We supply hand tools to repair workshops and electronics benches, and our customers ask for needle-nose pliers that also cut wire. We want our own design in the middle price range.

1. Volume is 100,000 a year. Cost matters, but the tool must feel sound and last in daily use.
2. Shut, it must be no longer than 220 mm, to fit our tool rolls, and weigh no more than 230 g.
3. The shut nose must reach 20 mm deep into a long slot 8 mm wide.
4. The tips must open to at least 50 mm.
5. Shut tips must line up sideways within 0.2 mm, and must hold small parts and wire against a pull along the jaws.
6. With the hand's force taken 40 mm from the handle ends, the tips must press at least as hard as the hand.
7. The cutter must part soft steel and copper wire up to 1.6 mm with a squeeze of no more than 300 N, taken at the same place. Hard spring wire is not required.
8. With the side of the jaws held against a surface, the cutter must leave no more than 1 mm of wire standing on it.
9. Now and then someone will squeeze with 450 N, 30 mm from the handle ends, with the work at the very tips or in the cutter. Nothing may break or stay bent.
10. One hand must both open and close the tool.
11. The handles must be soft to the palm and keep the hand from sliding towards the jaws. Their covering must not turn, or come off under a 150 N pull.
12. Use is indoors, with oily or damp hands. Wiping with oil now and then is acceptable. No live electrical work.

**Design reasoning**

**What the hand puts in**

Two cases size the tool: an ordinary squeeze of up to 300 N, 40 mm from the handle ends, and a rare 450 N, 30 mm from the ends. Soft steel wire of 1.6 mm has a section of 2.0 mm². At an assumed 450 to 570 N/mm² it takes about 900 to 1,150 N to part.

**Splitting the length at the pivot**

The opening sets the shortest jaw. I let the levers swing 45 degrees, so 50 mm at the tips needs about 65 mm of jaw. The tip force sets the longest. At the full 220 mm, a 90 mm jaw leaves 130 mm behind the pivot and 90 mm to the hand: a ratio of exactly 1, with no margin.

I choose 72 mm ahead and 128 mm behind, 200 mm in all. The hand then works at 88 mm and the ratio is 88/72 = 1.22. The full squeeze works at 98 mm and puts 450 × 98/72 = 612 N on the tips.

**Two plates or three in the joint**

In a box joint one lever passes through a slot in the other. It guides well, but it divides a 9 mm head into three layers of about 3 mm, and one lever must be opened and closed again round the other. A lap joint gives two plates of 4.5 mm and goes together in one move, so I take that.

Its weakness is sideways wobble. The plates therefore run on raised, ground faces 14.5 mm across, with the rest set back 0.2 mm on each. A shoulder rivet sets the play: its shoulder is 0.03 mm longer than the bore that turns on it, so setting the tail does not clamp that plate. The 13 mm head is sunk flush, and its rim shares the radial load.

The worst radial load is a full squeeze on hard wire pushed home, about 11.5 mm from the pivot: 450 × 98/11.5 + 450 = 4,300 N. Shoulder and head rim offer about 42 mm², so the pressure is about 100 MPa. The 8 mm tail sees 85 MPa in shear.

A return spring would add a piece, and a latch to keep the tool shut in its roll. I leave it out. The shut grips stand 38 mm apart at the palm swell, which gives a finger room to push them open.

**Getting the cutter close to the pivot and to one side**

At 300 N the hand gives 26.4 N m, enough for 1,150 N only within 23 mm of the pivot. The edges therefore start at 12.3 mm, just ahead of the joint plate's 10.3 mm radius, and end at 20 mm, which leaves part of the squeeze for friction and harder wire.

With edges at mid-thickness, one forging could serve for both levers, but a wire cut with the jaws against a surface would be left 4.5 mm long. I put the edges 0.7 mm from one side. Both pockets then open to the other side of the tool, the levers differ, and each needs its own dies.

Each edge has a 50 degree bevel towards the pocket and a 20 degree bevel towards the flat side. Together they make a 70 degree wedge with a 0.1 mm land. The bevels and the throat run out in R1.5, so the jaw's root has no sharp notch.

**A nose that grips before it cuts**

The nose is half-round on each lever. Shut, it is 3 mm wide at the tip and 6.8 mm wide at 20 mm behind it. Thirty-six crosswise grooves, 0.4 mm deep at 1 mm pitch, hold the work against a pull.

If the edges met first, the tips could not hold thin foil. Each tip therefore stands 0.06 mm forward, which leaves the edges 0.02 to 0.03 mm apart when the tips touch. I estimate that 60 to 85 N of the hand springs the nose and closes them; this is still to be tested.

**Steel for the levers**

Both levers are C45, quenched and tempered to 43 to 48 HRC, with a yield of at least about 1,100 MPa. Since oiling is accepted, stainless steel isn't needed. At the full squeeze the nominal bending stresses are:

- neck, 8 × 9 mm: 38.9 N m / 96 mm³ = 405 MPa
- tang, 70 mm behind the pivot: 12.6 N m / 27 mm³ = 470 MPa
- jaw at the cutter pocket: 34.0 N m / 60 mm³ = 570 MPa
- rounded back of the nose, 6 mm behind the tip: 3.7 N m / 4.3 mm³ = 860 MPa

The last sets the height of each jaw's tip, 2.5 mm. At 2 mm the stress would be 1,150 MPa, which is at the yield. The thicker tip costs some reach into small places.

**Forging against cutting from plate**

Levers cut from 9 mm plate would need milling all round the nose and along the tapering tang. At 200,000 levers a year I drop forge them lying flat. This asks for a parting plane at mid-thickness, draft, rounded corners, and stock on every face that fits.

The lap, bevels, bore and teeth are then machined. The teeth are straight and open at both ends, so a cutter runs through. Hardening, grinding and polishing follow.

The rivet is cold headed from 23MnB4. Its journal is hardened to 35 HRC and ground; the tail stays soft for spreading.

**Grips that are hard inside and soft outside**

A dipped sleeve is cheap, but too thin to form a thumb stop or fill the palm. A single soft moulding would give the barbs only soft rubber to hold. I use two shots of thermoplastic elastomer: a core of about 55 Shore D and a skin of about 70 Shore A.

The core's plain bore is 0.25 mm tight on each side of the tang. The tang's flattened section stops it turning, and three barbs, 0.3 mm high, resist a pull. The tang narrows all the way to its end, so the grip slides on and its mould pin draws out straight.

A rib on the core stands through the skin. It bears on the second mould and keeps the core centred, and the skin flows through six windows under it and is locked there. One moulding, turned over, serves both levers.

No finished parts are bought in, only bar, wire and granulate.

**Order of assembly**

1. Cross the finished levers, joint faces together.
2. Put the rivet in from the moving side and spread its tail flush into the fixed lever's countersink.
3. Work the joint free, gauge the tips sideways and sort out any pair over 0.2 mm. Dress the shut nose as a pair and hone the edges to meet.
4. Oil the joint and degrease the tangs.
5. Press on the grips, thumb stops outward.

The grips go on last, away from the heat and grinding.

**Check against the brief**

The model that follows doesn't yet have the changes to heel, tips' lead, handles, lap step and teeth asked for under 7 to 9; all must be in before it is released.

1. Volume and price: the processes suit 100,000 a year. Not fully costed, since shaping the bar before forging, fitting the pair and the share of pairs sorted out are still open. Life in daily use isn't shown: joint wear and fatigue at the lap step have to be worked out.
2. Length and mass: met, 200 mm of 220 and about 205 g of 230.
3. Reach: met, 6.8 mm wide at 20 mm depth, in a slot of 8.
4. Opening: met, 55 mm at the stop against 50.
5. Tips in line: met, with sorting. Nominal play gives 0.03 × 72/13.4 = 0.16 mm each way. At the loose limit 0.05 mm of play gives 0.27 mm, so every pair is gauged before the grips go on, and any over 0.2 mm is sorted out. Hold on the work: to be tested.
6. Tip force: met on work that holds the edges apart, 1.22 times the hand's. Missed on foil in a hard squeeze: there the edges close at 60 to 85 N and take most of any harder squeeze.
7. Cutting: missed at the heel, and to be tested along the edge. I expect 160 N at the inner end of the edge. The edge and its pocket end at 20 mm, where 1,150 × 20/88 = 261 N leaves some room for friction in the joint and harder wire; at 25 mm the wire would need up to 330 N. If the wire still resists in full when the tips meet, springing the nose adds 60 to 85 N and passes 300 N at the edge's outer end; the tips' lead has to be worked out for this and for 6. Wire pushed hard home meets a blunt heel and takes about 300 N; fine wire may only flatten. The heel needs a stop that keeps wire out on the sharp edge, its shape still to be worked out.
8. Cut end: met where the thicker grips overhang the surface, at most 0.8 mm left standing of the 1 mm allowed. Missed on a wide one: the grips stand 4.7 mm beyond the jaws' side, tilt the tool and leave about 2 mm. The handles must be offset to clear it.
9. Full squeeze: missed at the lap; to be tested elsewhere. With the work at the very tips, the nose sees 860 MPa against a yield of at least about 1,100 MPa. A tip 2 mm high would reach the yield there and might stay slightly bent. The sharp tooth roots, on the side in tension, aren't in that sum: they need a radius, and their peak worked out. I estimate local peaks near 1,500 MPa at the R0.5 step of the lap, against a strength of about 1,350 to 1,550 MPa. A small spot may yield, so this is a limit and no daily load. The step needs a larger radius, with a chamfer on the other plate's rim to clear it, worked out so that the peak stays below the 1,350 MPa of the softest levers.
10. One hand: to be tested. The grips span 71 mm over the palm swells when shut and about 127 mm at the stop, which is wide for small hands. That pays for the wide opening and the finger room, but stays open: if small hands fail the test, the grips must come closer together.
11. Handles: the soft skin is there, and a low thumb stop, about 3 mm above the waist behind it. Whether that stops an oily hand, and the hold against turning and the 150 N pull: to be tested.
12. Environment: met for the steel if it is kept oiled; open for the grips, whose TPE grades must be picked and tested for swelling in oil. The edges are only 43 to 48 HRC, so hard wire will dent them. Local hardening to 57 HRC would cure that at the price of another stage.

design.py (build123d, millimetres) builds the pieces and their assembly, and ends with product, the parts list, where each made piece names the folder of its shop programs. Its other words: bodies: what moves as one, the first standing still; joins: how the copies of a body hold; joints: a tree, each at 0 in the pose drawn; holds_by: the pair that keeps a setting, or hand, or load; stops: copies that meet at the end of a range; order: each copy with the way it comes from, and how far; show: about six seconds of the product at work; stands: false if it is held, hung or bolted down; set: formed after fitting; yearly: how many are made in a year; spec: the ratings, loads, sizes and flows of such a product.

FILE: design.py
"""Long-nose pliers with side cutter. Each half is built about the pivot: jaw along +x, joint face at z = 0."""
import math
from functools import cache

from build123d import *


# Head and lap joint
HEAD_W, HEAD_T = 20, 9
CHEEK = HEAD_T / 2
PLATE_R = 10.3
LAP_R = PLATE_R + 0.2
CORNER_R = 1.6  # where a plate meets its neck and its jaw, and on the heel that closes into that root
BEARING_D, LAP_RELIEF, ROOT_R = 14.5, 0.2, 0.5  # the plates run on raised, ground faces
NECK_INNER, NECK_END = -2, -14
NECK_FLARE, NECK_BLEND = 45, 6
OPENING = 41.5
FULL_OPEN = 45  # there a flat on each shoulder meets the other half's flank

# Half-round nose
TIP, TIP_HEIGHT, TIP_WIDTH = 72, 2.5, 3
BACK_ANGLE, SIDE_ANGLE, NOSE_FULL = 10, 5.4, 0.7
TEETH, TOOTH_START, TOOTH_PITCH, TOOTH_DEPTH = 36, 36, 1, 0.4
JAW_RELIEF, TIP_LEAD = 0.15, 0.06  # the tips meet first, and a light squeeze then shuts the cutter
JAW_BLANK, BLANK_RAMP = 0.2, 1  # ahead of the root the outline runs so far past the inner face, which is cut last

# Side cutter: a forged pocket, and a 70 degree edge that runs out in the round root of the jaw
POCKET_AT, POCKET_R = (16.4, -1.5), 5
POCKET_DRAFT, POCKET_FILLET, POCKET_BOTTOM = 7, 1.5, -2.7
FLOOR_Z, FLOOR_SLOPE = -3.2, 43
EDGE_Z, EDGE_FROM, EDGE_TO = -3.8, PLATE_R + 2, 20
EDGE_LAND, BEVEL, BACK_BEVEL = 0.1, 50, 20  # each bevel from the way that the jaws close
BEVEL_WIDTH, BEVEL_TO, BACK_BEVEL_TO = 3.6, 21, 22
THROAT = 1  # room beside the heel for a wire that is pushed home
RUN_OUT_R = 1.5  # bevels and throat end in this radius, so that the root has no notch
THROAT_Z = EDGE_Z + EDGE_LAND + THROAT * math.tan(math.radians(BEVEL))

# Shoulder rivet
SEAT_D = 13
SEAT_DEPTH, BORE_D, TAIL_D, SINK_D = 1.6, 10, 8, 11
PLAY, END_PLAY = 0.05, 0.03  # on the diameters, and under the head between faces ground within 0.01
RIVET_FILLET, RIVET_CHAMFER = 0.3, 0.3  # each inside corner of rivet and seat faces a chamfer

# Flowing bodies are rows of (inner x, inner y, outer x, outer y, half thickness)

# Tang: it narrows all round along TANG_ANGLE, so that the grip and its mould pin slide straight
TANG = [(-10, 1.8, -10, -13.1, 5.8), (-30, -5.7, -30, -17.5, 4.2), (-50, -13.6, -50, -21.9, 3.3),
        (-70, -20.1, -70, -26.3, 2.9), (-86, -24.2, -86, -29.6, 2.5), (-102, -28.1, -102, -31.1, 2)]
TANG_POINT = (-104.5, -28.9, -104.5, -30.7, 1.3)  # leads the grip on
TANG_FULL, TANG_DRAFT, TANG_ANGLE = 1.3, 6, 13
ALONG = Vector(1, 0).rotate(Axis.Z, TANG_ANGLE)
GRIP_FIT = 0.25  # interference a side
BARBS = TANG[2:5]  # a barb runs round the tang at each of these rows
BARB_SHAPE = [(0.5, -0.3), (0, 0.3), (-6, -0.8)]  # (ahead, rise): a steep face and a long ramp

# Grip: slanted and bowed mouth, thumb stop, waist, palm swell, flared end
GRIP = [(-19.5, -1.1, -8, -13.8, 6.7), (-23, -1.1, -10.5, -15.3, 7.5), (-26, -1.8, -13.5, -16.7, 7.7),
        (-30, -3.1, -17.5, -18.3, 7.8), (-33, -4, -21, -19.7, 8.1), (-36, -5, -24.5, -21.4, 8.6),
        (-39, -6, -29, -24, 8.8), (-42, -7, -35, -27.4, 8.9), (-46, -8.4, -42, -27.2, 8.9),
        (-52, -10.6, -50, -27.8, 8.8), (-60, -13.7, -60, -30.8, 8.7), (-70, -17, -70, -34.4, 8.7),
        (-80, -19, -80, -35.7, 8.7), (-90, -19.3, -90, -35, 8.6), (-100, -18.3, -99, -33.9, 8.3),
        (-109, -16.1, -107, -33.2, 8.1), (-116, -14.2, -114, -33.1, 8), (-122, -13.3, -120, -33.5, 7.9),
        (-125.4, -13.8, -123.1, -33, 7.4), (-127.3, -15.3, -125.2, -31.4, 6.1), (-128, -18.3, -126.5, -28.3, 3.7),
        (-127.7, -20.8, -127, -25.8, 1.5)]
GRIP_FULL, GRIP_DRAFT = 0.8, 2
MOUTH = [(-27, 0.5), (-14.5, -7.3), (-9, -19)]  # an arc
BOSS_AT, BOSS_R = (-32, -7), 4  # low boss on the inner side

# Hard sleeve under the soft skin
SLEEVE = [(-21.5, -1.6, -10, -14.3, 6.2), (-41, -8.5, -37, -21.2, 5.6), (-59, -14.9, -58, -26.6, 4.9),
          (-76, -20.1, -76, -31, 4.5), (-92, -23.4, -92, -32.4, 4), (-104, -22, -103, -32.3, 3.2),
          (-115, -18, -112, -31.3, 2.9), (-125, -17, -121.9, -30.4, 2.9)]
SLEEVE_FULL, SLEEVE_BACK = 1, 2.5  # it begins so far behind the mouth
WINDOW = (10, 2.2)  # slots through which the skin flows under the rib and is locked
WINDOWS_X, WINDOW_Y, WINDOW_Z = (-62, -77, -92), -17, 6.3

# Wavy rib and oval pad, by which the second mould holds the core
RIB_INNER = [(-17, -23), (-24, -18.6), (-32, -16.5), (-42, -16.2), (-55, -18.3), (-70, -23), (-84, -24.8),
             (-97, -22.8), (-104, -18.8), (-107, -13)]
RIB_OUTER = [(-26, -26), (-32, -23), (-42, -21.8), (-55, -23.2), (-70, -27), (-84, -28.5), (-98, -26.6),
             (-109, -21.8), (-115, -16.5), (-117, -11)]
RIB_PROUD, RIB_STEP, RIB_DRAFT = 0.3, 0.5, 1
PAD_AT, PAD_RADII, PAD_ANGLE = (-24, -10.4), (8, 3.3), -24
HEIGHT = max(row[4] for row in GRIP) + RIB_PROUD


def tan(degrees):
    return math.tan(math.radians(degrees))


def section(row, full, draft, grow):
    """An upright outline through a row. full: 0.5 is oval, 1.3 nearly square. Both halves lean in from z = 0."""
    inner, outer = Vector(row[:2]), Vector(row[2:4])
    middle, across = (inner + outer) / 2, (inner - outer).normalized()
    w, h = (inner - outer).length / 2 + grow, (row[4] + grow) * 16 / 15  # the crown lies below its poles
    poles = [(w, 0), (w - h * tan(draft), h), (full * w, h)]
    poles += [(-s, z) for s, z in reversed(poles)]
    return Wire([Edge.make_bezier(*[middle + across * s + Vector(0, 0, side * z) for s, z in poles]) for side in (1, -1)])


def body(rows, full, draft=0, grow=0, ruled=False):
    return Solid.make_loft([section(row, full, draft, grow) for row in rows], ruled)


def nose_rows():
    """The cone that both jaws make when shut."""
    rows = []
    for x in (TIP + 2, NECK_END - 1):
        height = TIP_HEIGHT + (TIP - x) * tan(BACK_ANGLE)
        rows.append((x, height, x, -height, TIP_WIDTH / 2 + (TIP - x) * tan(SIDE_ANGLE)))
    return rows


@cache
def tang(grow=0):
    with BuildPart() as bar:
        add(body(TANG, TANG_FULL, TANG_DRAFT, grow))
        add(body([TANG[-1], TANG_POINT], TANG_FULL, TANG_DRAFT, grow))
    return bar.part


@cache
def barbed_tang():
    """The barbs bite into the grip's plain bore: they let it on but not off."""
    with BuildPart() as bar:
        add(tang())
        for row in BARBS:
            add(Solid.make_loft([Pos(ALONG * ahead) * section(row, TANG_FULL, TANG_DRAFT, rise) for ahead, rise in BARB_SHAPE], True))
    return bar.part


@cache
def grip_bore():
    """Smooth, and tight on the tang and on the cheeks of the neck."""
    with BuildPart() as bore:
        add(tang(-GRIP_FIT))
        Box(400, 400, HEAD_T - 2 * GRIP_FIT, mode=Mode.INTERSECT)
    return bore.part


@cache
def plans():
    """Outlines of a half in its two layers: with the joint plate, and with the room for the other plate."""
    side = HEAD_W / 2
    flare = Vector(NECK_END, -side) + Vector(1, tan(NECK_FLARE)) * TANG_POINT[0]
    with BuildSketch() as arms:
        Polygon((0, NECK_INNER), (flare.X, NECK_INNER), flare, (NECK_END, -side), (0, -side), align=None)
        fillet(arms.vertices().sort_by_distance((NECK_END, -side))[0], NECK_BLEND)
        Polygon((0, 0), (EDGE_FROM, 0), (EDGE_FROM + BLANK_RAMP, -JAW_BLANK), (TIP, -JAW_BLANK), (TIP, side), (0, side), align=None)
    with BuildSketch() as plate:
        Circle(PLATE_R)
        Rectangle(2 * HEAD_W, HEAD_W, mode=Mode.INTERSECT)
        add(arms.sketch)
        for corner in ((PLATE_R, 0), (-PLATE_R, NECK_INNER)):
            fillet(plate.vertices().sort_by_distance(corner)[0], CORNER_R)
    with BuildSketch() as lap:
        add(arms.sketch)
        Circle(LAP_R, mode=Mode.SUBTRACT)
        for turn in (90, 270):
            Rectangle(side, side, rotation=turn - FULL_OPEN, align=Align.MIN, mode=Mode.SUBTRACT)
        fillet(lap.vertices().sort_by_distance((LAP_R, 0))[0], CORNER_R)
    return plate.sketch, lap.sketch


def jaw_face(x):
    """The y of the gripping face. The cutting edge lies at y = 0."""
    return JAW_RELIEF - (JAW_RELIEF + TIP_LEAD) * (x - EDGE_TO) / (TIP - EDGE_TO)


@cache
def lever():
    """What both halves share: toothed nose, joint plate, neck and tang."""
    plate, lap = plans()
    with BuildPart() as half:
        with Locations((0, 0, LAP_RELIEF)):
            Box(400, 400, CHEEK - LAP_RELIEF, align=(Align.CENTER, Align.CENTER, Align.MIN))
        extrude(Pos(0, 0, LAP_RELIEF) * lap, CHEEK + LAP_RELIEF, dir=(0, 0, -1))
        floor = half.faces().filter_by_position(Axis.Z, LAP_RELIEF / 2, 2 * LAP_RELIEF).sort_by(SortBy.AREA)[-1]
        fillet(floor.inner_wires().edges(), ROOT_R)
        extrude(plate, HEAD_T, both=True, mode=Mode.INTERSECT)
        Cylinder(BEARING_D / 2, CHEEK / 2, align=(Align.CENTER, Align.CENTER, Align.MIN))
        add(body(nose_rows(), NOSE_FULL) + barbed_tang(), mode=Mode.INTERSECT)
        with BuildSketch():
            Polygon((EDGE_FROM, -2), (TIP, -2), (TIP, -TIP_LEAD), (EDGE_TO, JAW_RELIEF), (EDGE_TO, 0), (EDGE_FROM, 0), align=None)
            with Locations([(x, jaw_face(x) - TOOTH_DEPTH) for x in (TOOTH_START + i * TOOTH_PITCH for i in range(TEETH))]):
                RegularPolygon(2 * TOOTH_DEPTH, 4)
        extrude(amount=HEAD_T, both=True, mode=Mode.SUBTRACT)
    return half.part


def slope(z, angle):
    """A plane that leaves the inner face at the height z and rises into the jaw."""
    return Plane((0, 0, z), x_dir=(1, 0, 0), z_dir=Vector(0, 0, 1).rotate(Axis.X, angle))


@cache
def pocket():
    """The forged scoop. Its floor slopes down to the edge, and levels out in the stock beyond."""
    with BuildPart() as scoop:
        with BuildSketch(Plane.XY.offset(POCKET_BOTTOM)), Locations(POCKET_AT):
            Circle(POCKET_R - (CHEEK - POCKET_BOTTOM) * tan(POCKET_DRAFT))
        extrude(amount=HEAD_T, taper=-POCKET_DRAFT)
        split(bisect_by=slope(FLOOR_Z, FLOOR_SLOPE))
        fillet([edge for face in scoop.faces().filter_by(GeomType.PLANE).sort_by(Axis.Z)[:2] for edge in face.edges()], POCKET_FILLET)
    return scoop.part


@cache
def cutter():
    """What is taken away to leave a cutting edge: the pocket, the main bevel, the throat and the back bevel."""
    heel = EDGE_FROM - RUN_OUT_R
    with BuildPart() as bevel:
        with BuildSketch(slope(EDGE_Z + EDGE_LAND, BEVEL)), Locations(((heel + BEVEL_TO) / 2, 0)):
            Rectangle(BEVEL_TO - heel, 2 * BEVEL_WIDTH)
        extrude(amount=HEAD_T)
        fillet(bevel.edges(), RUN_OUT_R)
    with BuildPart() as throat:
        with BuildSketch(Plane.XY.offset(THROAT_Z + RUN_OUT_R)), Locations((EDGE_FROM, THROAT - RUN_OUT_R)):
            Circle(RUN_OUT_R)
        extrude(amount=HEAD_T)
    with BuildPart() as back:
        with BuildSketch(slope(EDGE_Z, -BACK_BEVEL)), Locations(((heel + BACK_BEVEL_TO) / 2, 0)):
            Rectangle(BACK_BEVEL_TO - heel, 2 * BEVEL_WIDTH)
        extrude(amount=-CHEEK)
        fillet(back.edges().sort_by_distance((heel, 0, EDGE_Z))[0], RUN_OUT_R)
    return [pocket(), bevel.part, throat.part, back.part]


def make_moving_half():
    with BuildPart() as half:
        add(lever())
        add(cutter(), mode=Mode.SUBTRACT)
        with Locations((0, 0, CHEEK)):
            CounterBoreHole(BORE_D / 2, SEAT_D / 2, SEAT_DEPTH)
        with Locations((0, 0, CHEEK - SEAT_DEPTH)):
            CounterSinkHole(BORE_D / 2, BORE_D / 2 + RIVET_CHAMFER, counter_sink_angle=90)
    return half.part


def make_fixed_half():
    """It lies turned over in the tool, so its cutter faces the other way."""
    with BuildPart() as half:
        add(lever())
        add([cut.mirror(Plane.XY) for cut in cutter()], mode=Mode.SUBTRACT)
        with Locations((0, 0, CHEEK)):
            CounterSinkHole(TAIL_D / 2, SINK_D / 2, counter_sink_angle=90)
        with Locations(Rot(180, 0, 0)):
            CounterSinkHole(TAIL_D / 2, TAIL_D / 2 + RIVET_CHAMFER, counter_sink_angle=90)
    return half.part


def make_rivet(tail=None):
    """The moving half turns on both the shoulder and the rim of the head. As set, the tail fills the countersink."""
    under, shoulder, head = CHEEK - SEAT_DEPTH + END_PLAY, (BORE_D - PLAY) / 2, (SEAT_D - PLAY) / 2
    tail = tail or [(0, -CHEEK), (SINK_D / 2, -CHEEK), (TAIL_D / 2, (SINK_D - TAIL_D) / 2 - CHEEK), (TAIL_D / 2, 0)]
    with BuildPart() as rivet:
        with BuildSketch(Plane.XZ) as profile:
            Polygon(*tail, (shoulder, 0), (shoulder, under), (head, under), (head, CHEEK), (0, CHEEK), align=None)
            for corner in (tail[-1], (shoulder, under)):
                fillet(profile.vertices().sort_by_distance(corner)[0], RIVET_FILLET)
            chamfer(profile.vertices().sort_by_distance((head, under))[0], RIVET_CHAMFER)
        revolve(axis=Axis.Z)
    return rivet.part


def beside(points, left, z):
    """Points to the left of a curve, at a height."""
    curve = Edge.make_spline([Vector(*p, z) for p in points])
    return [curve @ (i / 16) + (curve % (i / 16)).rotate(Axis.Z, 90) * left for i in range(17)]


def ribs():
    """The drafted walls of the rib, on both faces, and of the pad, on one."""
    top = HEIGHT + 1
    draw, outlines = top * tan(RIB_DRAFT), []
    for z, inset in ((-top, draw), (0, 0), (top, draw)):
        with BuildLine() as line:
            inner = Spline(beside(RIB_INNER, inset, z))
            outer = Spline(beside(RIB_OUTER, -inset, z))
            Line(inner @ 0, outer @ 0)
            Line(inner @ 1, outer @ 1)
        outlines.append(line.wire())
    with BuildPart() as pad:
        for z, inset in ((1, 0), (top, draw)):
            with BuildSketch(Plane.XY.offset(z)), Locations(PAD_AT):
                Ellipse(*(r - inset for r in PAD_RADII), rotation=PAD_ANGLE)
        loft()
    return [Solid.make_loft(outlines, ruled=True), pad.part]


def windows(length=18):
    """Across the rib, square to the way that the grip goes on."""
    with BuildPart() as slots:
        with BuildSketch(*[Plane((x, WINDOW_Y, z), x_dir=ALONG, z_dir=ALONG.rotate(Axis.Z, -90))
                           for x in WINDOWS_X for z in (-WINDOW_Z, WINDOW_Z)]):
            SlotOverall(*WINDOW)
        extrude(amount=length)
    return slots.solids()


def mouth(back=0):
    """The room ahead of the grip's mouth."""
    arc = Edge.make_three_point_arc(*[Vector(*point, -2 * HEIGHT) - ALONG * back for point in MOUTH])
    return Solid.extrude(Face.extrude(arc, (0, 0, 4 * HEIGHT)), ALONG * 80)


@cache
def solid_core():
    """Sleeve, rib and pad. The rib stands a little proud, most where it climbs the thumb stop."""
    crest = [(xi, yi, xo, yo - RIB_STEP * (RIB_OUTER[1][0] < xo < RIB_INNER[0][0]), h) for xi, yi, xo, yo, h in GRIP]
    with BuildPart() as core:
        add(ribs())
        add(body(crest, GRIP_FULL, GRIP_DRAFT, RIB_PROUD), mode=Mode.INTERSECT)
        add(body(SLEEVE, SLEEVE_FULL, GRIP_DRAFT, ruled=True))
        add(mouth(SLEEVE_BACK), mode=Mode.SUBTRACT)
    return core.part


@cache
def solid_grip():
    with BuildPart() as grip:
        add(body(GRIP, GRIP_FULL, GRIP_DRAFT))
        with Locations(BOSS_AT):
            Sphere(BOSS_R, rotation=(0, 0, -90))
        add(mouth(), mode=Mode.SUBTRACT)
    return grip.part


def make_grip_core():
    with BuildPart() as core:
        add(solid_core())
        add([grip_bore(), *windows()], mode=Mode.SUBTRACT)
    return core.part


def make_grip_skin():
    with BuildPart() as skin:
        add(solid_grip())
        add(solid_core() - windows(), mode=Mode.SUBTRACT)
        add(grip_bore(), mode=Mode.SUBTRACT)
    return skin.part


if __name__ == "__main__":
    moving = Pos(0, 0, HEIGHT)
    fixed = moving * Rot(0, 0, -OPENING) * Rot(180, 0, 0)
    core, skin = make_grip_core(), make_grip_skin()
    assembly = Compound(children=[
        fixed * make_fixed_half(),  # Fixed half-1
        moving * make_moving_half(),  # Moving half-1
        moving * make_rivet(),  # Rivet-1
        fixed * core,  # Grip core-1
        fixed * skin,  # Grip skin-1
        moving * core,  # Grip core-2
        moving * skin,  # Grip skin-2
    ])


def grip_steps(n, angle):
    """A two-shot grip is pressed on along its tang."""
    skin = {"put": [f"Grip skin-{n}"], "in_place": "poured"}  # it is injection moulded round the core
    way = list(Vector(-1, 0).rotate(Axis.Z, angle))
    return [{"group": f"grip {n}", "steps": [{"put": [f"Grip core-{n}"]}, skin]}, {"put": [f"@grip {n}"], "from": way, "travel": 120}]


SHUT, WIDE = OPENING - 2 * math.degrees(TIP_LEAD / TIP), OPENING - FULL_OPEN

product = {
    "name": "Long-nose pliers with side cutter, 200 mm",
    "yearly": 100000,
    "pieces": {
        "Fixed half": {"folder": "fixed_half", "material": "steel C45", "finish": "polished steel"},
        "Moving half": {"folder": "moving_half", "material": "steel C45", "finish": "polished steel"},
        "Rivet": {"folder": "rivet", "material": "bolt steel 23MnB4", "finish": "ground steel", "set": True},
        "Grip core": {"folder": "grip_core", "material": "TPE", "finish": "#00a85a plastic"},  # a hard grade, 55 Shore D
        "Grip skin": {"folder": "grip_skin", "material": "TPE", "finish": "black rubber"},  # a soft grade, 70 Shore A
    },
    "bodies": {"fixed": ["Fixed half-1", "Rivet-1", "Grip core-1", "Grip skin-1"],
               "moving": ["Moving half-1", "Grip core-2", "Grip skin-2"]},
    "joins": [["Rivet-1", "Fixed half-1", "stake"],
              ["Grip core-1", "Fixed half-1", "press"], ["Grip skin-1", "Grip core-1", "overmould"],
              ["Grip core-2", "Moving half-1", "press"], ["Grip skin-2", "Grip core-2", "overmould"]],
    "joints": [{"name": "squeeze", "type": "hinge", "on": "fixed", "moves": "moving", "at": [0, 0, HEIGHT],
                "axis": [0, 0, -1], "range": [WIDE, SHUT], "holds_by": "hand"}],
    "stops": [{"joint": "squeeze", "at": at, "between": ["Moving half-1", "Fixed half-1"]} for at in (WIDE, SHUT)],
    "order": [{"put": ["Fixed half-1"]},
              {"put": ["Moving half-1"], "from": [0, 0, 1], "travel": 20},
              {"put": ["Rivet-1"], "from": [0, 0, 1], "travel": 20},
              *grip_steps(1, -OPENING - TANG_ANGLE), *grip_steps(2, TANG_ANGLE)],
    "show": [{"move": {"squeeze": at}, "seconds": 1.5} for at in (SHUT, WIDE, SHUT, 0)],
    "stands": False,  # it works in the hand
    "spec": {"grams": 205, "loads": [{"joint": "squeeze", "newtons": 450}]},  # a full squeeze; soft wire of 1.6 is cut at about 200 N
}
